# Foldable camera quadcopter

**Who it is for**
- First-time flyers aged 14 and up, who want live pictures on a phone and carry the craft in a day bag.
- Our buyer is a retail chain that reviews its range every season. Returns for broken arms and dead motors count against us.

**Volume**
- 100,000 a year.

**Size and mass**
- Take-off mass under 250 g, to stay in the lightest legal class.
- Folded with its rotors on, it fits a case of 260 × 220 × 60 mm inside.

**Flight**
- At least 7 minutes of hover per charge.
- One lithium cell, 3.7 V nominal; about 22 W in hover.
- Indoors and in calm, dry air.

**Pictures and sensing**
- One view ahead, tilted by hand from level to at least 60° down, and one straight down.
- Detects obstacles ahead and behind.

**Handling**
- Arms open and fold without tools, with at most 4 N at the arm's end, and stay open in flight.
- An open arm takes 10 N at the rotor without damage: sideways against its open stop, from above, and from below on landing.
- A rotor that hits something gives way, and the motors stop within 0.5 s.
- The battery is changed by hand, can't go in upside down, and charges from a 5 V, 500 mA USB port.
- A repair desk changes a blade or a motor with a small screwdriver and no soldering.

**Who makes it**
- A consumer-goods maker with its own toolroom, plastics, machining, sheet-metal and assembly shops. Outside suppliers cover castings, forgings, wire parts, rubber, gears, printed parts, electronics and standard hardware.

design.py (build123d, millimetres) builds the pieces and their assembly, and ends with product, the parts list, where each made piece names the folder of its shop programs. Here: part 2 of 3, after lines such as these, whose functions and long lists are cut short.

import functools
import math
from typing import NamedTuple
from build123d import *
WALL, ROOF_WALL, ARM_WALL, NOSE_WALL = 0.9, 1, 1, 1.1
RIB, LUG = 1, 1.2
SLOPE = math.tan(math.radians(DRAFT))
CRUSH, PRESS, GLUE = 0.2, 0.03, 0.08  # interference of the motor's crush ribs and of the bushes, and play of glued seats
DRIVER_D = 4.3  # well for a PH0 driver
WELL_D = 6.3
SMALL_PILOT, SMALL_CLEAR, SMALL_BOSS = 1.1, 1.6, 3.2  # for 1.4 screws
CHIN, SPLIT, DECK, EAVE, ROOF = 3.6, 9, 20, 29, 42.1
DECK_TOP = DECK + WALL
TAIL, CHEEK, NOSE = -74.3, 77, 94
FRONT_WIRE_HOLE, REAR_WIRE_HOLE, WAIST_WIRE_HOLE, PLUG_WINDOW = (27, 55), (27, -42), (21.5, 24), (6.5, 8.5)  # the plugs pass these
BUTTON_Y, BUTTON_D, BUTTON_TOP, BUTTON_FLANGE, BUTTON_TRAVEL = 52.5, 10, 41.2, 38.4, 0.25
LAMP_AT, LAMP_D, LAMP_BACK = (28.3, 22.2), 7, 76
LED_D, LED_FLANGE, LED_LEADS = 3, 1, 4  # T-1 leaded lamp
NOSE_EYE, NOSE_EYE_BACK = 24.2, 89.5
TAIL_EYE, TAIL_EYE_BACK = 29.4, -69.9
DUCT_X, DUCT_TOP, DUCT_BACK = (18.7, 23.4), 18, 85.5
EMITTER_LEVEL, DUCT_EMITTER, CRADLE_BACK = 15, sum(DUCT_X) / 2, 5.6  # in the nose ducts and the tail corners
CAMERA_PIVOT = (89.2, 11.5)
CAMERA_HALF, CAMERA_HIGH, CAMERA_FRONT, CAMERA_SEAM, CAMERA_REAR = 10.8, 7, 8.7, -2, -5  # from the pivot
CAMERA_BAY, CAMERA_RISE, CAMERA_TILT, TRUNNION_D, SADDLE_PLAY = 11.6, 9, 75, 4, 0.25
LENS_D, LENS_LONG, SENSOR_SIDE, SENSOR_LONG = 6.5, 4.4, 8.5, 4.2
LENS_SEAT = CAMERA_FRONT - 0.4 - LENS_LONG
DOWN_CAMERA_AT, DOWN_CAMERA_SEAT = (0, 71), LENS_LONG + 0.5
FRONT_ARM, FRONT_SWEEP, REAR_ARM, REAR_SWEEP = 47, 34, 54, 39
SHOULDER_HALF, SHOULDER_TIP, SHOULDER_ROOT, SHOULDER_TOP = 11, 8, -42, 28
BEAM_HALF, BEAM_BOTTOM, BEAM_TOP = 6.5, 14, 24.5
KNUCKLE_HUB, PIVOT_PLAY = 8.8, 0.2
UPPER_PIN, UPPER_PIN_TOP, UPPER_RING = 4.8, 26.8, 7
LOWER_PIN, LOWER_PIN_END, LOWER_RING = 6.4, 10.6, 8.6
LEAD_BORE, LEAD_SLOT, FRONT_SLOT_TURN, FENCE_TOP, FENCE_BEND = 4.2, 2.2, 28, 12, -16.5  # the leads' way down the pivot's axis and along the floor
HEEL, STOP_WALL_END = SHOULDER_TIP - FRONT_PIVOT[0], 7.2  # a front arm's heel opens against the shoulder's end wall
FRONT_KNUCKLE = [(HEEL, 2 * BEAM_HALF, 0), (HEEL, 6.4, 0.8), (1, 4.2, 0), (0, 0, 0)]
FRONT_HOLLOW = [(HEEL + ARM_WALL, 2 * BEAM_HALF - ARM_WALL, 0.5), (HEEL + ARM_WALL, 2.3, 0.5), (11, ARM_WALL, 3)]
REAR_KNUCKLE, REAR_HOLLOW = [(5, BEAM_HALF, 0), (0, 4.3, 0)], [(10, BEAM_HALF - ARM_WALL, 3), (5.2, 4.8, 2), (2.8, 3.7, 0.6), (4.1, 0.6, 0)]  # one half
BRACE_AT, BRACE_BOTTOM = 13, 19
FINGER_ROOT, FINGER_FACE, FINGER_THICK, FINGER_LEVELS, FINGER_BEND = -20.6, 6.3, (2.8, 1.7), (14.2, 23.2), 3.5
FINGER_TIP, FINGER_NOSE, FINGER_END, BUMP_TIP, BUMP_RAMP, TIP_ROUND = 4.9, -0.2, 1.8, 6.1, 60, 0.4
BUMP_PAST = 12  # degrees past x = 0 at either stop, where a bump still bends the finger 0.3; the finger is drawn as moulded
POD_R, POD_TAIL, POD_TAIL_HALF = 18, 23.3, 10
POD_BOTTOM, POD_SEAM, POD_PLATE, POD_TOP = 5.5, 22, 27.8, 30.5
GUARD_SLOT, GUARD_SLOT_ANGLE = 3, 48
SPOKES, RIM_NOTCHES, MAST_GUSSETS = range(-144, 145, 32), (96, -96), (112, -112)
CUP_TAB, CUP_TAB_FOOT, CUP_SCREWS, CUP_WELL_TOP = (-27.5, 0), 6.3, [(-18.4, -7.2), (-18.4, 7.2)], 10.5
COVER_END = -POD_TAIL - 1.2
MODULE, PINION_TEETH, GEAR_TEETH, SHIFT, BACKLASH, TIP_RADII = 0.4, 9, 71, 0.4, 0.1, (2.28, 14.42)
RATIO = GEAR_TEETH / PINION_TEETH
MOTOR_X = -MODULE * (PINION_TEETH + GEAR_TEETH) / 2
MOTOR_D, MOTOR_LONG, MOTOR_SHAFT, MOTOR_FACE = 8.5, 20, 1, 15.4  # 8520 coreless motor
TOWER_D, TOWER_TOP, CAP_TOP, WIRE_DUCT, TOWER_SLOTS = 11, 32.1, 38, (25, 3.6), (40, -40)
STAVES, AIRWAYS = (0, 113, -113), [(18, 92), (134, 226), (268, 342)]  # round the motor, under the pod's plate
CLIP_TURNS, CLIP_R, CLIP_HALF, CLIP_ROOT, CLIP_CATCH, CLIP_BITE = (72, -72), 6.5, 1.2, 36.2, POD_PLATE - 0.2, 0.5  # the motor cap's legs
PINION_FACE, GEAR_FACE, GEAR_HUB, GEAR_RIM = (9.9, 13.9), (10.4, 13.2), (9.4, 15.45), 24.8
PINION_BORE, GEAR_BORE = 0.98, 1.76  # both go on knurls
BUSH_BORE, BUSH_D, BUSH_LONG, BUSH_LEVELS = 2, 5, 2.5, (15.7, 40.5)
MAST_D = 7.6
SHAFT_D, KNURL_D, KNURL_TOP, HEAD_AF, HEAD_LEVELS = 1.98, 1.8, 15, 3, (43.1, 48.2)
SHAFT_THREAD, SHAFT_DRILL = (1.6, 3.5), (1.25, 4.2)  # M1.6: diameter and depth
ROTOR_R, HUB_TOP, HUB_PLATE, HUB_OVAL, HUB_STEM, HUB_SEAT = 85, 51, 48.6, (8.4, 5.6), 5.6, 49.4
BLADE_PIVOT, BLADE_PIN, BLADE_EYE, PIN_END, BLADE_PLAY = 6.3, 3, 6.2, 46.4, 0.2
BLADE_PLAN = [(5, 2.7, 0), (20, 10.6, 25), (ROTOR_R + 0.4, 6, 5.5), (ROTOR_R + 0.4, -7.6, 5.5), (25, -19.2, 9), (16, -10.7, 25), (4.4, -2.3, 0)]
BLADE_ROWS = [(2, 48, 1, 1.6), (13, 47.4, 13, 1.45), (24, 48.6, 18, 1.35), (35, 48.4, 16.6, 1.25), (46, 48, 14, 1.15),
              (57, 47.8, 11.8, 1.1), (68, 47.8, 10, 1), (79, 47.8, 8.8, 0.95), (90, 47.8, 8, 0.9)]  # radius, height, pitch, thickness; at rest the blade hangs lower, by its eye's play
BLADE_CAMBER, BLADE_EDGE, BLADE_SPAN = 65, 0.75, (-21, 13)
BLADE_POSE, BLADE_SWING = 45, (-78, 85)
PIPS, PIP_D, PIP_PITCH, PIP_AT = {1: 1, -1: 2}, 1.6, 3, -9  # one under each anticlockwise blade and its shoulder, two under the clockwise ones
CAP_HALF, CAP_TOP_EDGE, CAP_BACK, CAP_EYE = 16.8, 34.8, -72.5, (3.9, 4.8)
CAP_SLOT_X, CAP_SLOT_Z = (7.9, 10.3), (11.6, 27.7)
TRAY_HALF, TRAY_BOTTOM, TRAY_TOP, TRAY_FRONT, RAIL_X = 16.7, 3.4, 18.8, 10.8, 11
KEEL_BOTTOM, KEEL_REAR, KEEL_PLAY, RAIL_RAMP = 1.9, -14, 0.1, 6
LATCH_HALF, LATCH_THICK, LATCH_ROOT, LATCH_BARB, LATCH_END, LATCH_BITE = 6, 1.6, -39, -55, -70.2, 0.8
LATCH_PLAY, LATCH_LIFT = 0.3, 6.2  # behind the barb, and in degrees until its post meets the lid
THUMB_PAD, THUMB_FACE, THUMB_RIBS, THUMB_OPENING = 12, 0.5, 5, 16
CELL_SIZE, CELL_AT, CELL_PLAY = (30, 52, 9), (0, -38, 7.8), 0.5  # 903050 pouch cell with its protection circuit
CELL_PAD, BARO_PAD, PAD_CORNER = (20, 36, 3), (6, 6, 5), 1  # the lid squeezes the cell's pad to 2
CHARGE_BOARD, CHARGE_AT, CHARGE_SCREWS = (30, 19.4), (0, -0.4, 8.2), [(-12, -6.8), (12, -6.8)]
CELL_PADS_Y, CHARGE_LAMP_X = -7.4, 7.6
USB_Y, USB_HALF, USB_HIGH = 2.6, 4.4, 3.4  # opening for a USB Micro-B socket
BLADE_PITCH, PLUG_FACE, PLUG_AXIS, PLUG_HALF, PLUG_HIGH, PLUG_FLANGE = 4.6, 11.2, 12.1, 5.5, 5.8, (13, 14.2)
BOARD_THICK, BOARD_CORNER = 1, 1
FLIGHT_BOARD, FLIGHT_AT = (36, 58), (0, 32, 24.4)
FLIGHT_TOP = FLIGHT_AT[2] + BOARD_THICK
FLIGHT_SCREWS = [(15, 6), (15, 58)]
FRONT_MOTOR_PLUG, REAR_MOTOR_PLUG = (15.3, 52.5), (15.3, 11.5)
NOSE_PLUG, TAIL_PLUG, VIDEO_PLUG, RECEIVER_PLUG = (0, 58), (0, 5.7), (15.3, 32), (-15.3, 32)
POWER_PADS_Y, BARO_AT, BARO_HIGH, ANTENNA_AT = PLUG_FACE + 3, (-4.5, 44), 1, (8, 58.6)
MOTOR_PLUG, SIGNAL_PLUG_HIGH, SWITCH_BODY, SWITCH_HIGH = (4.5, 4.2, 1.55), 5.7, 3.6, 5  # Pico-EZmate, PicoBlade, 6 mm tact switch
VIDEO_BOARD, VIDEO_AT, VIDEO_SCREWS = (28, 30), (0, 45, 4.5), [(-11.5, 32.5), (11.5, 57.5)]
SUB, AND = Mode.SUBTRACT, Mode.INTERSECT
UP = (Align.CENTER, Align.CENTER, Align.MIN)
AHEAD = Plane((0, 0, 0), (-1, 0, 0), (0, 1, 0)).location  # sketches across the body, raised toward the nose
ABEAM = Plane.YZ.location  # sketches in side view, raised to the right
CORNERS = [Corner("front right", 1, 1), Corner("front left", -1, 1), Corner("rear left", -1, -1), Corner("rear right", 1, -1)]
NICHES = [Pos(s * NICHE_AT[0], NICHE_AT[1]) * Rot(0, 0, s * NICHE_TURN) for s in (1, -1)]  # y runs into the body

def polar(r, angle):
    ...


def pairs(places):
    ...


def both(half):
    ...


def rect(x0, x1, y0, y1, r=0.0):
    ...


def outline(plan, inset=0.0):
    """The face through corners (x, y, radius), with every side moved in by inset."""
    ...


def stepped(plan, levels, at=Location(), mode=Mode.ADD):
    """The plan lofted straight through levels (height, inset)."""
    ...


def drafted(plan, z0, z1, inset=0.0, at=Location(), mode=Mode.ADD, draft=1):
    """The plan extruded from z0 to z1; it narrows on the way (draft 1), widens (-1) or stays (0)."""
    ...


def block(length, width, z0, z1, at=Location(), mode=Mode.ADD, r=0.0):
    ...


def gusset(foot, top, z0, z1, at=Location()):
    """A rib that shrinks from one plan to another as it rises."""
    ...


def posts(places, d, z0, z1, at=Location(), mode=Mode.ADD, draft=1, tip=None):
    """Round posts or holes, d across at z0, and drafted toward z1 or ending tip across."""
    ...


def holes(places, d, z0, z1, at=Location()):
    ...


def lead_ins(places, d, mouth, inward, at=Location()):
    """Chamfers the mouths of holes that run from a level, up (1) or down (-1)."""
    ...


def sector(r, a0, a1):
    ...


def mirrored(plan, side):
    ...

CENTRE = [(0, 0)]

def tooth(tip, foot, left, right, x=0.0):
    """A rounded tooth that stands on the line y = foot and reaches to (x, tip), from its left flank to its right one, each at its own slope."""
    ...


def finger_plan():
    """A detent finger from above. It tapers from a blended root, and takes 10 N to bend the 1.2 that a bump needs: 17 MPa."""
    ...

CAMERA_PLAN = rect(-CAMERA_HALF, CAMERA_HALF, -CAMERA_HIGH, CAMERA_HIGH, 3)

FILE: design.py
@functools.cache
def make_camera_back():
    with BuildPart() as back:
        stepped(CAMERA_PLAN, [(CAMERA_REAR, 2), (CAMERA_SEAM - 1, 0.05), (CAMERA_SEAM, 0.03)], AHEAD)
        drafted(CAMERA_PLAN, CAMERA_SEAM, CAMERA_SEAM + 1.4, NOSE_WALL + 0.1, AHEAD)
        stepped(CAMERA_PLAN, [(CAMERA_REAR + NOSE_WALL, 2.8), (CAMERA_SEAM - 0.6, NOSE_WALL + RIB + 0.3), (CAMERA_SEAM + 1.4, NOSE_WALL + RIB + 0.2)], AHEAD, SUB)
        drafted(rect(-3.6, 3.6, -0.8, 0.8, 0.5), CAMERA_REAR, CAMERA_SEAM, at=AHEAD, mode=SUB, draft=0)
    return back.part


# Arms and rotor drives; the origin is under the rotor shaft, and x runs outward

def pod_face(inset=0.0):
    """The pod's plan: a circle round the gear, drawn out to a flat end behind the motor."""
    r, small = POD_R - inset, 1.8 - inset
    cx, cy = 1.8 - POD_TAIL, POD_TAIL_HALF - 1.8
    touch = math.degrees(math.atan2(cy, cx) - math.acos((POD_R - 1.8) / math.hypot(cx, cy)))
    big, corner = Vector(polar(r, touch)), [Vector(cx, cy) + Vector(polar(small, a)) for a in (touch, 90 + touch / 2, 180)]
    big2, corner2 = Vector(big.X, -big.Y), [Vector(p.X, -p.Y) for p in reversed(corner)]
    return Face(Wire([Edge.make_three_point_arc(big2, (r, 0), big), Edge.make_line(big, corner[0]), Edge.make_three_point_arc(*corner),
                      Edge.make_line(corner[-1], corner2[0]), Edge.make_three_point_arc(*corner2), Edge.make_line(corner2[-1], big2)]))


def pod_stepped(levels, mode=Mode.ADD):
    return loft([Pos(0, 0, z) * pod_face(inset) for z, inset in levels], ruled=True, mode=mode)


def wire_duct(inset=0.0):
    """The duct behind the motor; its bore passes the motor's plug."""
    (back, half), front = WIRE_DUCT, MOTOR_X - (TOWER_D / 2 if inset else 0)
    return [(inset - back, inset - half, 1.7 - inset), (front, inset - half, 0), (front, half - inset, 0), (inset - back, half - inset, 1.7 - inset)]


def spoke_window(a0, a1):
    with BuildSketch() as window:
        Circle(POD_R - 2.2)
        Circle(MAST_D / 2 + 3.2, mode=SUB)
        add(outline(sector(POD_R + 4, a0, a1), RIB / 2 + 0.5), mode=AND)
    return window.sketch


def beam_plans(corner):
    """The outline and the hollow of a beam, from its pivot."""
    end = -corner.knuckle.position.X - POD_TAIL + 0.6
    if corner.end > 0:
        middle, outside, inside = BEAM_HALF, FRONT_KNUCKLE, FRONT_HOLLOW
    else:
        middle, (outside, inside) = 0, ([*half, *((u, -v, r) for u, v, r in reversed(half))] for half in (REAR_KNUCKLE, REAR_HOLLOW))
    return [corner.handed([(u, middle - half, 0), (u, middle + half, 0), *plan]) for u, half, plan in ((end, BEAM_HALF, outside), (end + 1, BEAM_HALF - ARM_WALL, inside))]


def lead_way(corner, inset=0.0):
    """The bore down a knuckle's axis, and the slot through which the leads are laid into it from below."""
    top = BEAM_TOP - ARM_WALL - inset
    with BuildPart() as way:
        posts(CENTRE, LEAD_BORE - 2 * inset, LOWER_PIN_END, top, corner.knuckle)
        drafted(rect(0, 9, -LEAD_SLOT / 2, LEAD_SLOT / 2), LOWER_PIN_END, top, inset, corner.knuckle * Rot(0, 0, corner.hand * corner.slot_turn))
    return way.part


def beam(corner):
    """A channel that runs at its full depth into the knuckle, which has a pin at each end and a bump for each stop."""
    (outside, inside), at, ceiling = beam_plans(corner), corner.knuckle, BEAM_TOP - ARM_WALL
    with BuildPart() as channel:
        drafted(outside, BEAM_BOTTOM, BEAM_TOP, at=at)
        for side in (1, -1):
            split(bisect_by=Plane((0, side * (BEAM_HALF - 1), BEAM_TOP), z_dir=(0, side, 1)), keep=Keep.BOTTOM)
        drafted(rect(-POD_TAIL - 0.1, 0, -9, 9), BEAM_BOTTOM, POD_SEAM, mode=SUB)
        posts(CENTRE, KNUCKLE_HUB, BEAM_BOTTOM, BEAM_TOP, at)
        for turn in (BUMP_PAST, corner.fold - BUMP_PAST):
            drafted(tooth(BUMP_TIP, 3.8, BUMP_RAMP, BUMP_RAMP), BEAM_BOTTOM, FINGER_LEVELS[1], at=at * Rot(0, 0, corner.hand * (corner.detent_turn + turn)))
        posts(CENTRE, UPPER_PIN, BEAM_TOP, UPPER_PIN_TOP, at, draft=0)
        posts(CENTRE, UPPER_PIN - 2.2, UPPER_PIN_TOP, BEAM_TOP, at, SUB)
        posts(CENTRE, LOWER_PIN, BEAM_BOTTOM, LOWER_PIN_END, at)
        drafted(inside, BEAM_BOTTOM, ceiling, at=at, mode=SUB)
        add(lead_way(corner), mode=SUB)
        if corner.end > 0:
            brace = at * Pos(HEEL + 0.5, corner.hand * 5.8) * Rot(0, 0, corner.hand * 45)
            drafted(rect(0, 9.2, -RIB / 2, RIB / 2), BEAM_BOTTOM + LUG + 0.1, ceiling, at=brace, draft=-1)  # ties the outer wall to the knuckle
        else:
            for turn in (45, -45):
                drafted(rect(-7.7, 7.7, -RIB / 2, RIB / 2), BRACE_BOTTOM, ceiling, at=at * Pos(BRACE_AT, 0) * Rot(0, 0, turn), draft=-1)  # against twisting
        posts([CUP_TAB], SMALL_BOSS, BEAM_BOTTOM + LUG, ceiling, draft=-1)
        posts([CUP_TAB], SMALL_PILOT + 0.05, BEAM_BOTTOM + LUG, ceiling, mode=SUB)
    return channel.part


def rim_notch(angle):
    with BuildPart() as notch:
        drafted(rect(POD_R - ARM_WALL - 0.15, POD_R + 1, -1.2, 1.2), POD_PLATE - 1.5, POD_TOP, at=Rot(0, 0, angle), draft=-1)
        drafted(rect(POD_R - 2, POD_R, -1.3, 1.3), POD_PLATE + ARM_WALL, POD_TOP, at=Rot(0, 0, angle), draft=0)
    return notch.part


def motor_bore():
    return posts([(MOTOR_X, 0)], MOTOR_D + 0.14, MOTOR_FACE, TOWER_TOP, mode=Mode.PRIVATE, tip=MOTOR_D + 0.5)


@functools.cache
def pod_top():
    """The pod's upper half, with the mast for two 2 x 5 x 2.5 bushes and the seat for an 8520 motor."""
    motor, on_motor = [(MOTOR_X, 0)], Pos(MOTOR_X, 0)
    plate_top, mast_foot, mast_top = POD_PLATE + ARM_WALL, BUSH_LEVELS[0] + 0.4, BUSH_LEVELS[1] + BUSH_LONG - 0.4
    with BuildPart() as staves:  # two thirds of the can lie bare in the air that the rotor blows through the pod
        posts(motor, TOWER_D, POD_PLATE, MOTOR_FACE - RIB)
        holes(motor, 6, MOTOR_FACE - RIB, MOTOR_FACE)
        for a0, a1 in AIRWAYS:
            drafted(sector(TOWER_D, a0, a1), MOTOR_FACE - RIB, POD_PLATE, at=on_motor, mode=SUB)
    with BuildPart() as pod:
        pod_stepped([(POD_SEAM, 0), (POD_TOP - 0.8, 0.08), (POD_TOP, 0.7)])
        pod_stepped([(POD_SEAM, ARM_WALL), (POD_PLATE, ARM_WALL + 0.06)], SUB)
        pod_stepped([(plate_top, 1.7), (POD_TOP, 1.6)], SUB)
        drafted(sector(2 * POD_R, -GUARD_SLOT_ANGLE, GUARD_SLOT_ANGLE), POD_SEAM, POD_SEAM + GUARD_SLOT, mode=SUB, draft=0)  # takes a guard
        add([rim_notch(angle) for angle in RIM_NOTCHES], mode=SUB)
        for a0, a1 in zip(SPOKES, SPOKES[1:]):
            extrude(Pos(0, 0, POD_PLATE) * spoke_window(a0, a1), ARM_WALL, mode=SUB)
        for angle in SPOKES:
            reach = POD_R - 1.2 if abs(angle) < SPOKES[-1] else POD_R + 1.3
            spoke = [(2, plate_top, 0), (reach, plate_top, 0), (reach, POD_TOP - 0.5, 0), (2, POD_TOP + 1.5, 0)]
            drafted(spoke, -RIB / 2, RIB / 2, at=Rot(0, 0, angle) * Plane.XZ.location, draft=0)
        posts(CENTRE, MAST_D, plate_top, mast_top, tip=MAST_D - 0.45)
        posts(CENTRE, MAST_D - 0.2, plate_top, mast_foot)
        drafted(rect(MOTOR_X, 0, -0.7, 0.7), plate_top, TOWER_TOP)
        gusset(rect(-7.5, -2.8, -0.5, 0.5), rect(-3.5, -2.8, -0.5, 0.5), TOWER_TOP, BUSH_LEVELS[1])
        for angle in MAST_GUSSETS:
            gusset(rect(2.8, 6.6, -0.5, 0.5), rect(2.8, 3.5, -0.5, 0.5), plate_top, BUSH_LEVELS[1], Rot(0, 0, angle))
        posts(motor, TOWER_D, POD_PLATE, TOWER_TOP)
        for angle in TOWER_SLOTS:
            drafted(rect(3, TOWER_D / 2 + 0.3, -1.2, 1.2), plate_top, TOWER_TOP, at=on_motor * Rot(0, 0, angle), mode=SUB, draft=-1)
        add(staves.part)
        drafted(rect(MOTOR_X + MOTOR_D / 2, -2.8, -RIB / 2, RIB / 2), mast_foot + 0.5, POD_PLATE, draft=-1)  # keeps the gears' distance
        drafted(wire_duct(), BEAM_TOP - 0.5, TOWER_TOP)
        posts(CUP_SCREWS, SMALL_BOSS, CUP_WELL_TOP, POD_PLATE, draft=-1)
        for x, y in CUP_SCREWS:
            drafted(rect(x - 0.7, x + 1.3, y, y * 0.6), MOTOR_FACE - RIB, POD_PLATE, draft=-1)  # ties the boss to the motor's seat
        for side in (1, -1):
            for start, top in ((-POD_TAIL - 1, POD_SEAM + 0.5), (-POD_TAIL + 0.6, POD_PLATE)):
                drafted(rect(start, CUP_SCREWS[0][0], side * (BEAM_HALF - 0.25 - RIB), side * (BEAM_HALF - 0.25)), BEAM_BOTTOM, top, draft=-1)  # carry the beam's walls on
        posts(CUP_SCREWS, SMALL_PILOT + 0.05, CUP_WELL_TOP, CUP_WELL_TOP + 5.5, mode=SUB)
        for angle in (-80, 80):
            drafted(rect(POD_R - 2.4, POD_R - ARM_WALL / 2, -RIB / 2, RIB / 2), POD_SEAM - 2.5, POD_PLATE, at=Rot(0, 0, angle), draft=-1)  # centre the cup
            drafted(rect(POD_R - WALL - 0.15, POD_R, -RIB, RIB), POD_SEAM - 2.5, POD_SEAM, at=Rot(0, 0, angle), mode=SUB)
        # The motor is gripped by a rib on each stave, whose narrow crest has no draft and whose foot is crushed
        add(motor_bore(), mode=SUB)
        can, tip = MOTOR_D / 2, (MOTOR_D - CRUSH) / 2
        for angle in STAVES:
            ribs = [(MOTOR_FACE, can, 0.25), (TOWER_TOP - 1.2, can, 0.08), (TOWER_TOP, can + 0.35, 0.08)]
            at = on_motor * Rot(0, 0, angle)
            loft([at * Pos(0, 0, z) * outline([(r, -w, 0), (can + 0.7, -w - 0.7, 0), (can + 0.7, w + 0.7, 0), (r, w, 0)]) for z, r, w in ribs], ruled=True)
            drafted([(tip, -0.05, 0), (tip + 0.3, -0.22, 0), (tip + 0.3, 0.22, 0), (tip, 0.05, 0)], MOTOR_FACE, MOTOR_FACE + 2.4, at=at, draft=0)
        # Each bush bears all round in a light press, and is shut in between its shoulder and the gear or the shaft's head
        posts(CENTRE, BUSH_D - 0.6, BUSH_LEVELS[0], BUSH_LEVELS[1], mode=SUB)
        for level in BUSH_LEVELS:
            holes(CENTRE, BUSH_D - PRESS, level, level + BUSH_LONG)
        lead_ins(CENTRE, BUSH_D - 0.1, mast_foot, 1)
        lead_ins(CENTRE, BUSH_D - 0.1, mast_top, -1)
        for turn in CLIP_TURNS:
            window = rect(CLIP_R - CLIP_BITE - 0.1, CLIP_R + RIB + 0.15, -CLIP_HALF - 0.2, CLIP_HALF + 0.2)
            drafted(window, POD_PLATE, plate_top, at=on_motor * Rot(0, 0, turn), mode=SUB, draft=0)
    return pod.part


def arm(corner):
    with BuildPart() as piece:
        add([pod_top(), beam(corner)])
        drafted(wire_duct(RIB + 0.1), TOWER_TOP, POD_SEAM - 1, mode=SUB, draft=-1)
    return piece.part


@functools.cache
def make_right_front_arm():
    return arm(CORNERS[0])


@functools.cache
def make_left_front_arm():
    with BuildPart() as piece:
        add(make_right_front_arm())
        mirror(about=Plane.XZ, mode=Mode.REPLACE)
    return piece.part


@functools.cache
def make_rear_arm():
    return arm(CORNERS[2])


def wire_cover(root):  # closes the beam from below
    half, neck = BEAM_HALF - ARM_WALL - 0.15, 4
    with BuildPart() as cover:
        edge = [(root, neck), (root + 4.8, half), (COVER_END, half)]
        drafted([*((x, y, 0) for x, y in edge), *((x, -y, 0) for x, y in reversed(edge))], BEAM_BOTTOM, BEAM_BOTTOM + LUG)
        for side in (1, -1):
            drafted(rect(root + 8.5, COVER_END - 1, side * (half - LUG), side * (half - 0.03)), BEAM_BOTTOM + LUG, BEAM_BOTTOM + 2.6)
        holes([CUP_TAB], SMALL_CLEAR, BEAM_BOTTOM, BEAM_BOTTOM + LUG)
    return cover.part


@functools.cache
def make_front_wire_cover():
    return wire_cover(SHOULDER_TIP + ARM_WALL + 0.2 - FRONT_ARM)


@functools.cache
def make_rear_wire_cover():
    return wire_cover(KNUCKLE_HUB / 2 + 0.4 - REAR_ARM)


def cup_notch():
    return rect(CUP_TAB[0] - 4, -POD_TAIL + 2, -BEAM_HALF - 0.05, BEAM_HALF + 0.05)


@functools.cache
def make_pod_cup():
    lean, floor = 0.4, POD_BOTTOM + WALL
    with BuildPart() as cup:
        pod_stepped([(POD_BOTTOM, lean + 0.7), (POD_BOTTOM + 0.7, lean), (POD_SEAM, 0)])
        drafted(rect(CUP_TAB[0] - 3.2, -POD_TAIL + 1, -3.2, 3.2), BEAM_BOTTOM, BEAM_BOTTOM - 2)
        fillet(cup.edges().filter_by(lambda e: e.center().X < CUP_TAB[0] - 3 and abs(e.center().Y) > 3), 3.1)
        posts([CUP_TAB], 6.2, BEAM_BOTTOM - 2, CUP_TAB_FOOT)
        pod_stepped([(floor, lean + WALL + 0.25), (floor + 0.25, lean + WALL), (POD_SEAM, WALL)], SUB)
        drafted(cup_notch(), BEAM_BOTTOM, POD_SEAM, mode=SUB, draft=-1)  # passes the beam's walls and the leads
        posts(CUP_SCREWS, WELL_D - 0.3, CUP_WELL_TOP, floor - 0.3, draft=-1)
        posts(CUP_SCREWS, DRIVER_D - 0.2, CUP_WELL_TOP - ARM_WALL, POD_BOTTOM, mode=SUB, draft=-1)
        posts([CUP_TAB], DRIVER_D - 0.2, BEAM_BOTTOM - ARM_WALL, POD_BOTTOM, mode=SUB, draft=-1)
        holes([*CUP_SCREWS, CUP_TAB], SMALL_CLEAR, POD_BOTTOM, BEAM_BOTTOM)
        holes([*CENTRE, *(polar(9.5, a) for a in range(0, 360, 60))], 7.5, POD_BOTTOM, floor)  # let the motor's cooling air out
        holes([(MOTOR_X - 1.8, 0)], 6, POD_BOTTOM, floor)
    return cup.part


HOOD = -WIRE_DUCT[0] - MOTOR_X
HOOD_PLAN = [(x - MOTOR_X, y, r) for x, y, r in wire_duct()]


def cap_room():
    ceiling = CAP_TOP - RIB - 0.05
    with BuildPart() as room:
        drafted(HOOD_PLAN, TOWER_TOP, ceiling, RIB + 0.1)
        split(bisect_by=Plane((HOOD + 1.3, 0, CAP_TOP - 3.1), z_dir=(-1, 0, 1)), keep=Keep.BOTTOM)
        posts(CENTRE, MOTOR_D + 0.25, TOWER_TOP, ceiling)
        for side in (1, -1):
            drafted(rect(0.6, 0.6 + LUG, side * 2.6, side * 5), MOTOR_FACE + MOTOR_LONG + 0.2, ceiling, mode=SUB, draft=-1)  # hold the motor down
    return room.part


def clip_profile():
    """A leg of the motor cap from the side: it leans out by its draft, and its barb catches under the pod's plate."""
    catch, lean, back = CLIP_CATCH, SLOPE * (CLIP_ROOT - CLIP_CATCH), CLIP_R + RIB
    barb = back + 0.15 + CLIP_BITE
    return [(5, CLIP_ROOT, 0), (CLIP_R, CLIP_ROOT, 0.4), (CLIP_R + 1.2 * lean, catch - 1.8, 0), (back - 0.2, catch - 1.8, 0), (barb, catch - 0.4, 0), (barb, catch, 0),
            (back + lean, catch, 0), (back, CLIP_ROOT + 0.2, 0), (back - 1.4, CLIP_ROOT + 1.6, 0), (5, CLIP_ROOT + 1.6, 0)]


@functools.cache
def make_motor_cap():
    """Its origin is on the motor's axis; the hood leads the wires into the duct."""
    with BuildPart() as cap:
        posts(CENTRE, TOWER_D, TOWER_TOP, CAP_TOP)
        chamfer(cap.edges().sort_by(Axis.Z)[-1], 0.5)
        drafted(HOOD_PLAN, TOWER_TOP, CAP_TOP - 0.05, 0.1)
        split(bisect_by=Plane((HOOD, 0, CAP_TOP - 3.1), z_dir=(-1, 0, 1)), keep=Keep.BOTTOM)
        for turn in CLIP_TURNS:
            drafted(clip_profile(), -CLIP_HALF, CLIP_HALF, at=Rot(0, 0, turn) * Plane.XZ.location, draft=0)
        add(cap_room(), mode=SUB)
        for angle in (0, 115, -115):
            drafted(rect(3.2, 7, -0.9, 0.9), TOWER_TOP + 1.2, CAP_TOP + 1, at=Rot(0, 0, angle), mode=SUB, draft=-1)  # cooling slots
    return cap.part


def teeth(count, shift, tip_r, thinning=0.0):
    """An involute outline at 20 degrees, with one tooth on +x."""
    pressure = math.radians(20)
    pitch_r = MODULE * count / 2
    base_r, root_r = pitch_r * math.cos(pressure), pitch_r - MODULE * (1.4 - shift)
    half = (MODULE * (math.pi / 2 + 2 * shift * math.tan(pressure)) - thinning) / (2 * pitch_r) + math.tan(pressure) - pressure

    def flank(r):
        roll = math.acos(min(base_r / r, 1))
        return math.degrees(half - math.tan(roll) + roll)

    start = max(base_r, root_r)
    radii, edges = [start, (start + tip_r) / 2, tip_r], []
    for k in range(count):
        a = 360 * k / count
        rise, fall = ([polar(r, a + way * flank(r)) for r in radii[::-way]] for way in (-1, 1))
        foot, heel = polar(root_r, a + flank(start)), polar(root_r, a + 360 / count - flank(start))
        edges += [Edge.make_three_point_arc(*rise), Edge.make_line(rise[-1], fall[0]), Edge.make_three_point_arc(*fall)]
        gap = [fall[-1], foot, heel, polar(start, a + 360 / count - flank(start))] if start > root_r else [foot, heel]
        edges += map(Edge.make_line, gap, gap[1:])
    return Face(Wire(edges))


@functools.cache
def make_pinion():
    with BuildPart() as pinion:
        extrude(Pos(0, 0, PINION_FACE[0]) * teeth(PINION_TEETH, SHIFT, TIP_RADII[0]), PINION_FACE[1] - PINION_FACE[0], dir=(0, 0, 1))
        holes(CENTRE, PINION_BORE, *PINION_FACE)
        lead_ins(CENTRE, PINION_BORE, PINION_FACE[1], -1)
    return pinion.part


@functools.cache
def make_gear():
    low, high = GEAR_FACE
    with BuildPart() as gear:
        extrude(Pos(0, 0, low) * teeth(GEAR_TEETH, -SHIFT, TIP_RADII[1], BACKLASH), high - low, dir=(0, 0, 1))
        posts(CENTRE, GEAR_RIM, low, low + 0.9, mode=SUB)
        posts(CENTRE, GEAR_RIM, high, high - 0.9, mode=SUB)
        for end in GEAR_HUB:
            posts(CENTRE, 4.4, (low + high) / 2, end)
        holes([polar(7.8, a) for a in range(0, 360, 60)], 6, low, high)
        holes(CENTRE, GEAR_BORE, *GEAR_HUB)
        posts(CENTRE, SHAFT_D + 0.5, GEAR_HUB[1], KNURL_TOP - 0.3, mode=SUB, tip=KNURL_D + 0.1)
    return gear.part


@functools.cache
def make_rotor_shaft():
    """The knurled end is thinner than the journal, so that it passes the bushes."""
    with BuildPart() as shaft:
        posts(CENTRE, KNURL_D - 0.4, GEAR_HUB[0], GEAR_HUB[0] + 0.3, tip=KNURL_D)
        posts(CENTRE, KNURL_D, GEAR_HUB[0] + 0.3, KNURL_TOP, draft=0)
        posts(CENTRE, KNURL_D, KNURL_TOP, KNURL_TOP + 0.3, tip=SHAFT_D)
        posts(CENTRE, SHAFT_D, KNURL_TOP + 0.3, HEAD_LEVELS[0], draft=0)
        with BuildSketch(Plane.XY.offset(HEAD_LEVELS[0])):
            RegularPolygon(HEAD_AF / 2, 6, major_radius=False)
        extrude(amount=HEAD_LEVELS[1] - HEAD_LEVELS[0])
        for d, depth in (SHAFT_THREAD, SHAFT_DRILL):
            holes(CENTRE, d, HEAD_LEVELS[1] - depth, HEAD_LEVELS[1])
        posts(CENTRE, d, HEAD_LEVELS[1] - depth, HEAD_LEVELS[1] - depth - 0.3 * d, mode=SUB, tip=0)
    return shaft.part


BLADE_PIVOTS = [(BLADE_PIVOT, 0), (-BLADE_PIVOT, 0)]


@functools.cache
def make_rotor_hub():
    foot = HEAD_LEVELS[0] + 1.2
    with BuildPart() as hub:
        with BuildSketch(Plane.XY.offset(HUB_PLATE)):
            Ellipse(*HUB_OVAL)
        extrude(amount=HUB_TOP - HUB_PLATE)
        fillet(hub.edges().sort_by(Axis.Z)[-1], 0.7)
        posts(CENTRE, HUB_STEM, HUB_PLATE, foot)
        posts(BLADE_PIVOTS, BLADE_PIN, HUB_PLATE, PIN_END, draft=0)  # each screw seats on its pin, and the blade swings free
        holes(BLADE_PIVOTS, SMALL_PILOT, PIN_END, HUB_TOP - 0.9)
        posts(CENTRE, 4.6, HUB_SEAT, HUB_TOP, mode=SUB, tip=5.4)
        holes(CENTRE, 1.8, HEAD_LEVELS[1], HUB_SEAT)
        with BuildSketch(Plane.XY.offset(foot)):
            RegularPolygon(HEAD_AF / 2 + 0.04, 6, major_radius=False)
        extrude(amount=HEAD_LEVELS[1] - foot, mode=SUB)
        posts(CENTRE, HEAD_AF + 1, foot, foot + 0.6, mode=SUB, tip=HEAD_AF - 0.2)
    return hub.part


def camber_point(row, c):
    """The point of a section's camber line that lies c ahead of the blade's axis."""
    r, height, pitch, _ = row
    return Vector(r, c, height + c * math.tan(math.radians(pitch)) - c * c / (2 * BLADE_CAMBER))


def blade_line(row, share):
    """Trailing, middle and leading point of a section, share of its thickness above the camber line."""
    across = (BLADE_SPAN[0], sum(BLADE_SPAN) / 2, BLADE_SPAN[1])
    return [camber_point(row, c) + Vector(0, 0, share * t) for c, t in zip(across, (BLADE_EDGE, row[3], BLADE_EDGE))]


def blade_section(row):
    top, bottom = blade_line(row, 0.5), blade_line(row, -0.5)
    return Face(Wire([Edge.make_spline(top, parameters=[0, 1, 2]), Edge.make_line(top[-1], bottom[-1]),
                      Edge.make_spline(bottom[::-1], parameters=[0, 1, 2]), Edge.make_line(bottom[0], top[0])]))


def blade_form(hand):
    """A blade that turns anticlockwise, with the pips of either hand. Swung back to its stop it still passes over the motor's cap."""
    eye, eye_top = BLADE_PIVOTS[:1], HUB_PLATE - BLADE_PLAY
    with BuildPart() as blade:
        loft([blade_section(row) for row in BLADE_ROWS])
        drafted(BLADE_PLAN, POD_TOP, HUB_TOP + 2, mode=AND, draft=0)
        holes(eye, 16.4, eye_top - 0.1, HUB_TOP)
        posts(eye, BLADE_EYE, PIN_END, eye_top, draft=0)
        holes(eye, 4.9, PIN_END - 2, PIN_END)
        holes(eye, BLADE_PIN + BLADE_PLAY, PIN_END, eye_top)
        lead_ins(eye, BLADE_PIN + BLADE_PLAY, eye_top, -1)
        for k in range(PIPS[hand]):
            x, y, z = camber_point(BLADE_ROWS[3], -k * PIP_PITCH)
            posts([(x, y)], PIP_D, z, z - 1.2, tip=PIP_D - 0.6)
    return blade.part


@functools.cache
def make_blade_ccw():
    return blade_form(1)


@functools.cache
def make_blade_cw():
    with BuildPart() as blade:
        add(blade_form(-1))
        mirror(about=Plane.XZ, mode=Mode.REPLACE)
    return blade.part


# Battery

TRAY_WALL = WALL + 0.3  # at the floor
THUMB_PLAN = rect(-LATCH_HALF, LATCH_HALF, LATCH_END, LATCH_END + THUMB_PAD)


def tray_plan():
    return both([(TRAY_HALF, CAP_BACK - 0.6, 0), (TRAY_HALF, TRAY_FRONT, 1)])


def cap_slot(side):
    return rect(side * CAP_SLOT_X[0], side * CAP_SLOT_X[1], *CAP_SLOT_Z)

def cap_eye():
    """The countersunk hole in the end cap, into which the tail's receiver reaches."""
    with BuildPart() as eye:
        posts([(0, TAIL_EYE)], CAP_EYE[0], TAIL, CAP_BACK + 0.5, AHEAD, draft=0)
        posts([(0, TAIL_EYE)], CAP_EYE[1], TAIL, TAIL + 0.9, AHEAD, tip=CAP_EYE[0])
    return eye.part


def socket_notch(inset=0.0):
    return rect(-PLUG_HALF - 0.2 + inset, PLUG_HALF + 0.2 - inset, TRAY_FRONT - WALL - 0.6, TRAY_FRONT + (-0.2 if inset else 1))


def usb_notch(inset=0.0):
    return rect(TRAY_HALF - WALL - 0.6, TRAY_HALF + (-0.2 if inset else 1), USB_Y - USB_HALF + inset, USB_Y + USB_HALF - inset)


@functools.cache
def make_battery_tray():
    floor, board_top = TRAY_BOTTOM + WALL, CHARGE_AT[2] + BOARD_THICK
    cell_ends = (CELL_AT[1] - CELL_SIZE[1] / 2 - CELL_PLAY, CELL_AT[1] + CELL_SIZE[1] / 2 + CELL_PLAY)
    barb = TRAY_BOTTOM - 0.2 - LATCH_BITE
    with BuildPart() as tray:
        drafted(tray_plan(), TRAY_BOTTOM, TRAY_TOP)
        drafted(rect(-TRAY_HALF + TRAY_WALL, TRAY_HALF - TRAY_WALL, CAP_BACK - 0.4, TRAY_FRONT - TRAY_WALL), floor, TRAY_TOP, mode=SUB, draft=-1)
        stepped(rect(-CAP_HALF, CAP_HALF, TAIL + 0.05, CAP_BACK), [(0.3, 0.04), (TRAY_BOTTOM, 0), (CAP_TOP_EDGE, SLOPE * (CAP_TOP_EDGE - TRAY_BOTTOM))])
        for side in (1, -1):
            drafted(cap_slot(side), TAIL, CAP_BACK + 0.5, at=AHEAD, mode=SUB, draft=0)
        add(cap_eye(), mode=SUB)
        # Two keels run between the belly's rails: they centre the socket on its plug, and keep the battery out when it is upside down
        for side in (1, -1):
            out, bend = RAIL_X - KEEL_PLAY, TRAY_FRONT - 6
            keel = [(out - RIB, KEEL_REAR, 0), (out, KEEL_REAR, 0), (out, bend, 0), (out - 1, bend + 5, 0), (out - 1 - RIB, bend + 5, 0), (out - RIB, bend, 0)]
            drafted(mirrored(keel, side), TRAY_BOTTOM, KEEL_BOTTOM, draft=0)
        # Latch: a tongue in the floor, with a barb and a flush, ribbed pad. The finger that lifts it draws the battery out by the cap's lip
        slit = both([(LATCH_HALF, LATCH_END, 0), (LATCH_HALF, LATCH_ROOT, 0), (LATCH_HALF + RIB, LATCH_ROOT, 0), (LATCH_HALF + RIB, LATCH_END - RIB, 0)])
        drafted(rect(-LATCH_HALF, LATCH_HALF, LATCH_END, LATCH_ROOT + 4), floor, TRAY_BOTTOM + LATCH_THICK, draft=0)
        drafted(slit, TRAY_BOTTOM, floor, mode=SUB, draft=0)
        drafted([(LATCH_BARB, TRAY_BOTTOM, 0), (LATCH_BARB, barb, 0), (LATCH_BARB + 0.6, barb, 0), (LATCH_BARB + 3.4, TRAY_BOTTOM, 0)], -4, 4, at=ABEAM, draft=0)
        drafted(THUMB_PLAN, TRAY_BOTTOM, THUMB_FACE)
        drafted(THUMB_PLAN, TRAY_BOTTOM + LATCH_THICK, THUMB_FACE + RIB, LUG, mode=SUB)
        for k in range(THUMB_RIBS):
            y = LATCH_END + (k + 0.5) * THUMB_PAD / THUMB_RIBS
            stepped(rect(1 - LATCH_HALF, LATCH_HALF - 1, y - 0.7, y + 0.7), [(THUMB_FACE, 0), (0.1, 0.25)])
        lift = (LATCH_ROOT - LATCH_END - 0.6) * math.sin(math.radians(LATCH_LIFT))
        posts([(0, LATCH_END + 1.4)], 2.4, THUMB_FACE + RIB, TRAY_TOP - lift)  # meets the lid before the thumb can overbend the tongue
        # The cell lies on two ribs, between four stops
        for side in (1, -1):
            drafted(rect(side * 9, side * (9 + RIB), *cell_ends), floor, CELL_AT[2])
            for y, way in zip(cell_ends, (-1, 1)):
                drafted(rect(side * 7.5, side * (TRAY_HALF - 1), y, y + way * (RIB + 0.1)), floor, CELL_AT[2] + 5)
        posts(CHARGE_SCREWS, SMALL_BOSS, CHARGE_AT[2], floor, draft=-1)
        holes(CHARGE_SCREWS, SMALL_PILOT, CHARGE_AT[2] - 3.6, CHARGE_AT[2])
        drafted(rect(-TRAY_HALF + 1, TRAY_HALF - 1, TRAY_FRONT - 2.9, TRAY_FRONT - 1), floor, CHARGE_AT[2])
        drafted(socket_notch(), board_top - 0.1, TRAY_TOP, mode=SUB, draft=-1)
        drafted(usb_notch(), CHARGE_AT[2] + 0.3, TRAY_TOP, mode=SUB, draft=-1)
    return tray.part


@functools.cache
def make_battery_lid():
    half, top = TRAY_HALF - 0.16, TRAY_TOP + WALL
    with BuildPart() as lid:
        drafted(both([(half, CAP_BACK - 0.1, 0), (half, TRAY_FRONT - 0.16, 0.8)]), TRAY_TOP, top)
        lip = rect(-TRAY_HALF + TRAY_WALL, TRAY_HALF - TRAY_WALL, CAP_BACK + 0.1, TRAY_FRONT - TRAY_WALL)
        drafted(lip, TRAY_TOP, TRAY_TOP - 1.2)
        drafted(lip, TRAY_TOP, TRAY_TOP - 1.2, RIB, mode=SUB, draft=-1)
        drafted(socket_notch(0.2), TRAY_TOP, PLUG_AXIS + PLUG_HIGH / 2 + 0.1)
        drafted(usb_notch(0.1), TRAY_TOP, CHARGE_AT[2] + BOARD_THICK + USB_HIGH)
        holes([(CHARGE_LAMP_X, USB_Y)], 1.6, TRAY_TOP, top)  # shows the charge lamp
    return lid.part


def pad(size):
    with BuildPart() as foam:
        drafted(rect(-size[0] / 2, size[0] / 2, -size[1] / 2, size[1] / 2, PAD_CORNER), 0, size[2], draft=0)
    return foam.part


@functools.cache
def make_cell_pad():
    return pad(CELL_PAD)


@functools.cache
def make_barometer_foam():
    return pad(BARO_PAD)


def board(size, centre, screws):
    with BuildPart() as bare:
        drafted(rect(-size[0] / 2, size[0] / 2, -size[1] / 2, size[1] / 2, BOARD_CORNER), 0, BOARD_THICK, draft=0)
        holes([(x - centre[0], y - centre[1]) for x, y in screws], SMALL_CLEAR, 0, BOARD_THICK)
    return bare.part


@functools.cache
def make_flight_board():
    return board(FLIGHT_BOARD, FLIGHT_AT, pairs(FLIGHT_SCREWS))


@functools.cache
def make_charge_board():
    return board(CHARGE_BOARD, CHARGE_AT, CHARGE_SCREWS)


# Bought parts

def make_motor():
    """8520 coreless motor; its face is at z = 0 and its shaft points down."""
    with BuildPart() as motor:
        posts(CENTRE, MOTOR_D, 0, MOTOR_LONG, draft=0)
        chamfer(motor.edges().filter_by(GeomType.CIRCLE), 0.3)
        posts(CENTRE, 3, 0, -0.8, draft=0)
        holes(CENTRE, MOTOR_SHAFT + 0.04, -0.8, MOTOR_LONG - 2)
        holes(CENTRE, 7.4, 2, MOTOR_LONG - 4)
    return motor.part


def make_motor_rotor():
    with BuildPart() as rotor:
        posts(CENTRE, MOTOR_SHAFT, PINION_FACE[0] - MOTOR_FACE, MOTOR_LONG - 2.1, draft=0)  # the knurl under the pinion is drawn smooth
        posts(CENTRE, 7, 2.1, MOTOR_LONG - 4.1, draft=0)
    return rotor.part


def make_bush():
    with BuildPart() as bush:
        posts(CENTRE, BUSH_D, 0, BUSH_LONG, draft=0)
        chamfer(bush.edges().filter_by(GeomType.CIRCLE), 0.2)
        holes(CENTRE, BUSH_BORE + 0.01, 0, BUSH_LONG)
    return bush.part


def make_screw(d, length, head_d, head_high, point=True, washer=0.0):
    with BuildPart() as screw:
        posts(CENTRE, head_d, 0, head_high, draft=0)
        fillet(screw.edges().sort_by(Axis.Z)[-1], 0.42 * head_high)
        for turn in (0, 90):
            block(0.6 * head_d, 0.13 * head_d, 0.45 * head_high, head_high, Rot(0, 0, turn), SUB)
        if washer:
            posts(CENTRE, washer, 0, 0.4, draft=0)
        tip = 0.8 * d if point else 0.12 * d
        posts(CENTRE, d, 0, tip - length, draft=0)
        posts(CENTRE, d, tip - length, -length, tip=0.2 * d if point else 0.76 * d)
    return screw.part


def make_led(legs=(-1.25, 1.25)):
    with BuildPart() as led:
        posts(CENTRE, LED_D, 0, 5.16, draft=0)
        fillet(led.edges().sort_by(Axis.Z)[-1], LED_D / 2 - 0.05)
        posts(CENTRE, 3.8, 0, LED_FLANGE, draft=0)
        for x in legs:
            block(0.5, 0.5, -LED_LEADS, 0, Pos(x, 0))
    return led.part


def make_o_ring():
    with BuildPart() as ring:
        Torus(TRUNNION_D / 2 + 0.5, 0.5)
    return ring.part


def make_camera_module():
    """The lens looks along +z from the shoulder at z = 0."""
    with BuildPart() as module:
        block(SENSOR_SIDE, SENSOR_SIDE, -SENSOR_LONG, 0, r=0.6)
        posts(CENTRE, LENS_D, 0, LENS_LONG, draft=0)
        posts(CENTRE, LENS_D - 1.2, LENS_LONG, LENS_LONG - 0.8, mode=SUB, tip=2.6)
        posts(CENTRE, 2.6, LENS_LONG - 0.8, LENS_LONG - 0.4, tip=1)
    return module.part


VIDEO_SOCKETS = {"power": (9, -6), "nose flex": (-4, 12.5), "down flex": (4, 12.5)}  # on the video board


def make_video_board():
    with BuildPart() as module:
        add(board(VIDEO_BOARD, VIDEO_AT, VIDEO_SCREWS))
        block(9, 9, BOARD_THICK, 2.1, Pos(-3, 2))
        block(12, 8, BOARD_THICK, 2.8, Pos(-1, -9))
        block(5, 4, BOARD_THICK, 2.6, Pos(7, 3))
        block(3.2, 6.8, BOARD_THICK, BOARD_THICK + SIGNAL_PLUG_HIGH, Pos(*VIDEO_SOCKETS["power"]))
        for name in ("nose flex", "down flex"):
            block(7.4, 4, BOARD_THICK, 2.6, Pos(*VIDEO_SOCKETS[name]))
        block(1.6, 7, BOARD_THICK, 2.2, Pos(-12, 2))  # chip antenna
    return module.part


def make_cell():
    with BuildPart() as cell:
        Box(*CELL_SIZE, align=UP)
        fillet(cell.edges().filter_by(Axis.Y), 2)
    return cell.part


def make_battery_socket():
    """Its mouth is at y = 0, on the axis of the blades."""
    with BuildPart() as socket:
        block(2 * PLUG_HALF, PLUG_HIGH, -7.4, 0, AHEAD)
        for side in (1, -1):
            stepped(rect(-0.32, 0.32, -1.7, 1.7), [(-5.6, 0), (-1, 0), (0, -0.6)], AHEAD * Pos(side * BLADE_PITCH / 2, 0), SUB)
    return socket.part


def make_battery_plug():
    """A right-angle plug that hangs from the flight board; its flange hands the battery's push to the belly."""
    with BuildPart() as plug:
        drafted(rect(-PLUG_HALF, PLUG_HALF, 0, 6), -PLUG_HIGH / 2, FLIGHT_AT[2] - PLUG_AXIS, draft=0)
        block(2 * PLUG_HALF + 3, PLUG_HIGH, PLUG_FLANGE[0] - PLUG_FACE, PLUG_FLANGE[1] - PLUG_FACE, AHEAD)
        for side in (1, -1):
            stepped(rect(-0.3, 0.3, -1.5, 1.5), [(-5, 0.2), (-4.2, 0), (0, 0)], AHEAD * Pos(side * BLADE_PITCH / 2, 0))
    return plug.part


def make_motor_plug():
    """A header with its plug pressed in from above; the leads leave along +x."""
    length, width, high = MOTOR_PLUG
    with BuildPart() as pair:
        block(length, width, 0, high - 0.15)
        block(length - 0.8, width - 1.2, high - 0.15, high, Pos(0.4, 0))
    return pair.part


def make_connector(ways):
    """A keyed PicoBlade header with its plug in it; the row runs along x."""
    pitch, width, high = 1.25, 3.2, SIGNAL_PLUG_HIGH
    with BuildPart() as pair:
        block((ways + 1) * pitch + 0.5, width, 0, 0.72 * high)
        block(ways * pitch + 0.8, width - 1, 0.72 * high, high)
        block(pitch, 0.5, 0.72 * high, high, Pos(0, width / 2 - 0.25))
    return pair.part


def make_switch():
    with BuildPart() as switch:
        block(6, 6, 0, SWITCH_BODY, r=0.3)
        holes(CENTRE, 3.56, SWITCH_BODY - 1.5 - BUTTON_TRAVEL, SWITCH_BODY)
    return switch.part


def make_switch_plunger():
    with BuildPart() as plunger:
        posts(CENTRE, 3.5, SWITCH_BODY - 1.5, SWITCH_HIGH, draft=0)
    return plunger.part


# Leads

def lead(d, colour, start, way_out, *points, way_in):
    """A cable from start through points, each (body, place); between its ends it runs smoothly from neighbour to neighbour."""
    bodies, places = zip(start, *points)
    places = [Vector(p) for p in places]
    steps = [(b - a).normalized() for a, b in zip(places, places[1:])]
    ways = [Vector(way_out), *(a + b for a, b in zip(steps, steps[1:])), Vector(way_in)]
    return {"d": d, "finish": colour + " plastic",
            "through": [[body, [round(v, 2) for v in p], [round(v, 3) for v in w.normalized()]] for body, p, w in zip(bodies, places, ways)]}


def on(body, *places, at=Location()):
    return [(body, (at * Pos(*p)).position) for p in places]


def motor_lead(corner, k):
    """One of a motor's two leads (k is 1 or -1): down the duct, along the beam, down the pivot's axis, along the shoulder's floor and up to its plug.
    Folding only twists it."""
    arm_body, h, s, aside = corner.name + " arm", corner.hand, corner.side, 0.45 * k
    top, duct, run, floor = MOTOR_FACE + MOTOR_LONG, -WIRE_DUCT[0] + 2.15, 17.6, SPLIT + 0.7
    colour = {(1, 1): "black", (1, -1): "white", (-1, 1): "red", (-1, -1): "blue"}[h, k]
    (hx, hy), (px, py) = (FRONT_WIRE_HOLE, FRONT_MOTOR_PLUG) if corner.end > 0 else (REAR_WIRE_HOLE, REAR_MOTOR_PLUG)
    mouth, level, pin = px + MOTOR_PLUG[0] / 2, FLIGHT_TOP + MOTOR_PLUG[2] / 2, py + 0.6 * k * corner.end
    in_pod = [(MOTOR_X - 1, 0, top), (MOTOR_X - 4.2, 0, top + 0.9), (duct, 0, top - 1.8), (duct, 0, top - 4), (duct, -0.9, 25), (duct, -1.4, 22),
              (duct - 1.1, -2.3, run + 1.4), (duct - 4.6, -3.1, run)]
    start, *tower = on(arm_body, *((x, (y + aside) * h, z) for x, y, z in in_pod), at=corner.pod)
    slot = corner.pivot * Rot(0, 0, h * corner.slot_turn)
    knuckle = on(arm_body, *((u, aside * h, z) for u, z in ((7, run), (2.6, run), (0, run - 2.6))), at=slot)
    ring = on("frame", *((x, aside * h, z) for x, z in ((0, floor + 2.6), (-2.6, floor + 0.1), (-5, floor), (-12, floor))), at=corner.detent)
    channel = on("frame", *((u, (aside - 7.8) * h, floor) for u in (-18, -22, -28)), at=corner.shoulder)
    over = ([(hx + 6.5, hy - 3.5 + aside, floor + 1), (hx + 1, hy - 1 + aside, DECK - 4), (hx, hy - 1 + aside, DECK_TOP), (hx - 4.5, pin, level)] if corner.end > 0 else
            [(hx + 7, hy + 1.5 - aside, floor + 1), (hx + 1, hy - aside, DECK - 4), (hx, hy - aside, DECK_TOP), (hx - 3, hy + 1.5 - aside, 25.5), (19 - aside, -33, level),
             (20 - aside, -10, level), (mouth + 4.6 - aside, py - 4.5, level)])
    deck = on("frame", *((s * x, y, z) for x, y, z in [*over, (mouth, pin, level)]))
    way_out = (corner.pod * Pos(-1, 0, 0.5)).position - corner.pod.position
    return lead(0.8, colour, start, way_out, *tower, *knuckle, *ring, *channel, *deck, way_in=(-s, 0, 0))


def fixed_lead(d, colour, way_out, way_in, *places, body="frame"):
    start, *points = on(body, *places)
    return lead(d, colour, start, way_out, *points, way_in=way_in)


def signal_leads():
    """The leads of the lamps, emitters and receivers, to the flight board. The nose's all belong to the fascia, and the tail's to the lower shell."""
    plug, down, aft, (x, z), nose, tail = FLIGHT_TOP + SIGNAL_PLUG_HIGH, (0, 0, -1), (0, -1, 0), LAMP_AT, NOSE_PLUG[1], TAIL_PLUG[1]
    legs, (rx, ry) = LED_FLANGE + LED_LEADS, RECEIVER_PLUG
    # A receiver's three thin cores are drawn as one cord
    leads = [fixed_lead(1.2, "grey", aft, down, (0, NOSE_EYE_BACK - legs, NOSE_EYE), (-1, 77, 25), (-5, 66, 28), (-9.5, 58, 30), (rx + 1.5, ry + 12, plug + 3), (rx, ry + 3.8, plug + 4), (rx, ry, plug)),
             fixed_lead(1.2, "grey", (0, 1, 0), down, (0, TAIL_EYE_BACK + legs, TAIL_EYE), (0, -25, 31), (0, tail - 9, plug + 3), (0, tail - 3.8, plug + 4), (0, tail, plug))]
    for k, colour in ((1, "red"), (-1, "black")):
        pin = 1.25 * k
        for s, place in zip((1, -1), NICHES):
            way = 3.75 + pin / 2
            leads.append(fixed_lead(0.6, colour, aft, down, (s * (x + pin), LAMP_BACK - legs, z), (s * (x + pin - 1.5), 66.5, z + 1.6),
                                    (s * 18, 61.5 - 0.5 * k, 30), (s * (way + 6), nose + 0.5 - 0.5 * k, plug + 2.8), (s * (way + 2.2), nose + 0.3 - 0.3 * k, plug + 2.8), (s * way, nose, plug)))
            way = 1.25 + pin / 2
            leads.append(fixed_lead(0.6, colour, aft, down, (s * (DUCT_EMITTER + pin), DUCT_BACK - NOSE_WALL - legs, EMITTER_LEVEL), (s * (DUCT_EMITTER + pin - 0.5), 75.5, 19),
                                    (s * 16, 74 - 0.4 * k, 25.5), (s * (way + 3), 71, 31), (s * way, nose + 6, plug + 2.6), (s * way, nose + 2.2, plug + 2.8), (s * way, nose, plug)))
            way, back = 3.125 + pin / 2, CRADLE_BACK + legs
            ends = [p for _, p in on("frame", (s * pin, back, EMITTER_LEVEL), (s * pin * 0.8, back + 1.2, EMITTER_LEVEL + 2.2), (s * pin * 0.6, back - 0.8, DECK_TOP), at=place)]
            leads.append(fixed_lead(0.6, colour, (place * Pos(0, 1, 0)).position - place.position, down, *ends, (s * (17 + 0.5 * k), -52, 26), (s * (way + 3), -25, 27.5),
                                    (s * way, tail - 6, plug + 2.4), (s * way, tail - 2.2, plug + 2.8), (s * way, tail, plug)))
    return leads


def belly_leads():
    plug, up, down, (hx, hy), (vx, vy) = FLIGHT_TOP + SIGNAL_PLUG_HIGH, (0, 0, 1), (0, 0, -1), WAIST_WIRE_HOLE, VIDEO_PLUG
    sockets = {name: Vector(VIDEO_AT) + Vector(x, y, BOARD_THICK) for name, (x, y) in VIDEO_SOCKETS.items()}
    (py, pz), (cx, cy) = CAMERA_PIVOT, DOWN_CAMERA_AT
    flex_start, *flex = on("frame", sockets["nose flex"] + Vector(0, 2, 0.8), (-3.5, 63, 8.5), (-2.5, 65, 14), (-1, 68.5, 18), (0, 73, 17.5), (0, 75.5, 12.5), (0, 78, 10), (0, 81, 11))
    return [
        *(fixed_lead(1.4, colour, (0, 1, 0), down, (x, CELL_AT[1] + CELL_SIZE[1] / 2, 13.4), (x, CELL_PADS_Y, CHARGE_AT[2] + BOARD_THICK), body="battery")
          for x, colour in ((BLADE_PITCH / 2, "red"), (-BLADE_PITCH / 2, "black"))),
        # The video module's four thin cores are drawn as one cord
        fixed_lead(1.4, "grey", up, down, sockets["power"] + Vector(0, 0, SIGNAL_PLUG_HIGH), (10.5, 36.4, 15.2), (18, 27, 15.4), (hx, hy, DECK - 1), (hx, hy + 0.3, DECK + 5),
                   (hx - 0.8, hy + 1.5, plug + 0.5), (vx + 2.6, vy - 3.6, plug + 4), (vx, vy, plug)),
        lead(0.2, "orange", flex_start, (0, 1, 0), *flex, *on("camera", (0, py + CAMERA_REAR - 0.5, pz), (0, py + LENS_SEAT - SENSOR_LONG, pz)), way_in=(0, 1, 0)),
        fixed_lead(0.2, "orange", (0, 1, 0), (0, 1, 0), sockets["down flex"] + Vector(0, 2, 0.8), (cx + 1, cy - SENSOR_SIDE / 2, LENS_LONG + SENSOR_LONG)),
        fixed_lead(0.7, "white", up, (0, 1, 0), (*ANTENNA_AT, FLIGHT_TOP), (ANTENNA_AT[0] - 1, ANTENNA_AT[1] + 3, FLIGHT_TOP + 3.2), (5.5, 70, 29), (5.5, 86, 29)),
    ]


# What the product's lists say of each corner

def parts_of(corner):
    """The names of the copies at one corner."""
    n = CORNERS.index(corner) + 1
    end, of_end = ("Front", n) if corner.end > 0 else ("Rear", n - 2)
    motor, blade = ("Motor CCW", "Blade CCW") if corner.hand > 0 else ("Motor CW", "Blade CW")  # a motor's hand is seen from its shaft, below
    of_hand = 1 if corner.end > 0 else 2
    two = lambda name, k=n: [f"{name}-{2 * k - 1}", f"{name}-{2 * k}"]
    single = {key: f"{name}-{n}" for key, name in dict(cup="Pod cup", cap="Motor cap", pinion="Pinion", gear="Gear", shaft="Rotor shaft", hub="Rotor hub",
                                                       hub_screw="Hub screw", cover_screw="Cover screw", pivot_screw="Pivot screw").items()}
    arm_copy = f"Rear arm-{of_end}" if corner.end < 0 else "Right front arm-1" if corner.side > 0 else "Left front arm-1"
    return dict(single, arm=arm_copy, cover=f"{end} wire cover-{of_end}", motor=f"{motor}-{of_hand}", armature=f"{motor} rotor-{of_hand}",
                bushes=two("Bush"), pod_screws=two("Pod screw"), blade_screws=two("Blade screw"), blades=two(blade, of_hand))


def copies(name, count):
    return [f"{name}-{k + 1}" for k in range(count)]


def place_of(location):
    return [round(v, 3) for v in location.position]


def put(what, way=None, travel=30):
    return {"put": what if isinstance(what, list) else [what], **({"from": list(way), "travel": travel} if way else {})}


STOWED = 168  # a rotor's turn from across its arm until its folded blades lie over it
ABOVE, BELOW, FORE, AFT = (0, 0, 1), (0, 0, -1), (0, 1, 0), (0, -1, 0)


def across_arm(corner):
    """How far a rotor turns until its blades lie across its arm."""
    return round(corner.hand * (corner.pod.orientation.Z - corner.rotor.orientation.Z) + 90) % 360


def corner_lists(corner):
    p, name, h = parts_of(corner), corner.name, corner.hand
    arm_body, rotor, motor, fold, detent = (f"{name} {what}" for what in ("arm", "rotor", "motor", "fold", "detent"))
    blades = [f"{name} blade {k}" for k in (1, 2)]
    root = corner.detent * Pos(FINGER_ROOT + 0.2, h * (FINGER_FACE + FINGER_THICK[0] / 2), sum(FINGER_LEVELS) / 2)
    finger = [root.position, *((corner.detent * Pos(x + 0.1, y)).position for x, y, _ in corner.handed(finger_plan()) if x > FINGER_ROOT / 2)]
    across = across_arm(corner)
    return {
        "bodies": [(arm_body, [p["arm"], p["cover"], p["cup"], p["cap"], p["motor"], p["cover_screw"], *p["bushes"], *p["pod_screws"]]),
                   (rotor, [p["shaft"], p["gear"], p["hub"], p["hub_screw"], *p["blade_screws"]]),
                   (motor, [p["armature"], p["pinion"]]), *zip(blades, ([b] for b in p["blades"]))],
        "joins": [*([bush, p["arm"], "press"] for bush in p["bushes"]), [p["motor"], p["arm"], "press"], [p["cap"], p["arm"], "snap"],
                  [p["pinion"], p["armature"], "press"], [p["gear"], p["shaft"], "press"]],
        "joints": [{"name": fold, "type": "hinge", "on": "frame", "moves": arm_body, "at": place_of(corner.pivot * Pos(0, 0, (BEAM_BOTTOM + BEAM_TOP) / 2)), "axis": [0, 0, -h],
                    "range": [0, corner.fold], "after": {rotor: across + STOWED, **dict(zip(blades, BLADE_SWING))}, "holds_by": ["Belly-1", p["arm"]]},  # detent of 0.11 N m to fold and 0.13 to open
                   {"name": rotor, "type": "hinge", "on": arm_body, "moves": rotor, "at": place_of(corner.shaft * Pos(0, 0, POD_PLATE)), "axis": [0, 0, h]},
                   {"name": motor, "type": "hinge", "on": arm_body, "moves": motor, "at": place_of(corner.pod * Pos(MOTOR_X, 0, MOTOR_FACE)), "axis": [0, 0, h]},
                   *({"name": blade, "type": "hinge", "on": rotor, "moves": blade, "at": place_of(corner.rotor * Pos(x, y, PIN_END + 1)), "axis": [0, 0, h],
                      "range": list(BLADE_SWING), "after": {rotor: across + turn}, "holds_by": "load"}  # spinning throws it straight
                     for blade, (x, y), turn in zip(blades, BLADE_PIVOTS, (0, 180)))],
        "stops": [*({"joint": fold, "at": at, "between": [p["arm"], "Lower shell-1"]} for at in (0, corner.fold)),
                  *({"joint": joint, "at": at, "between": [blade, p["hub"]]} for joint, blade in zip(blades, p["blades"]) for at in BLADE_SWING)],
        "couples": [{"follows": motor, "drive": rotor, "ratio": -RATIO, "between": [p["pinion"], p["gear"]]}],
        "limbs": [{"name": detent, "of": "Belly-1", "range": [0, FINGER_BEND], "at": place_of(root), "axis": [0, 0, h],
                   "box": [[min(v.X for v in finger), min(v.Y for v in finger), FINGER_LEVELS[0] - 0.1], [max(v.X for v in finger), max(v.Y for v in finger), FINGER_LEVELS[1] + 0.1]]}],
        "followers": [{"joint": detent, "between": [detent, p["arm"]], "toward": -1}],
        # 1 mN m at the motor and 1.55 at 2.5 A, through 71 : 9 at 90%. Hover at 209 g takes 6.8 mN m at 3,870 rpm, and 1.54 A; the can then runs at about 80 C.
        # A full cell gives 4,500 rpm and lifts 1.4 times the weight; a half-empty one lifts 1.2 times.
        "drives": [{"joint": rotor, "by": [p["motor"], p["armature"]], "rated": 0.0071, "peak": 0.011, "speed": 27000}],
        "order": [{"group": motor, "steps": [put([p["motor"], p["armature"]]), put(p["pinion"], BELOW, 8)]},
                  {"group": arm_body, "steps": [put(p["arm"]), put(p["bushes"][0], BELOW, 12), put(p["bushes"][1], ABOVE, 6), put("@" + motor, ABOVE, 36), put(p["cap"], ABOVE, 14),
                                                put(p["shaft"], ABOVE, 38), put(p["gear"], BELOW, 10), put(p["cover"], BELOW, 12), put(p["cup"], BELOW, 18),
                                                put([*p["pod_screws"], p["cover_screw"]], BELOW, 16)]},
                  {"group": rotor, "steps": [put(p["hub"]), put(p["blades"], BELOW, 10), put(p["blade_screws"], BELOW, 16)]}],
    }


if __name__ == "__main__":
    FLIP = Rot(180, 0, 0)
    front, rear = CORNERS[:2], CORNERS[2:]
    anticlockwise, clockwise = [c for c in CORNERS if c.hand > 0], [c for c in CORNERS if c.hand < 0]
    body_screw, small_screw, long_small_screw = make_screw(1.7, 6, 3.2, 1.4), make_screw(1.4, 4, 2.7, 1.15), make_screw(1.4, 5, 2.7, 1.15)
    long_body_screw, hub_screw, blade_screw = make_screw(1.7, 10, 3.2, 1.4), make_screw(1.6, 4, 3.2, 1.3, point=False), make_screw(1.4, 3, 2.7, 1.2, washer=4.4)
    motor, armature, bush, led, o_ring, camera_module = make_motor(), make_motor_rotor(), make_bush(), make_led(), make_o_ring(), make_camera_module()
    motor_plug, receiver = make_motor_plug(), make_led((-1.25, 0, 1.25))
    in_tower, camera, across = Pos(MOTOR_X, 0, MOTOR_FACE), Pos(0, *CAMERA_PIVOT), Rot(0, 0, 90)
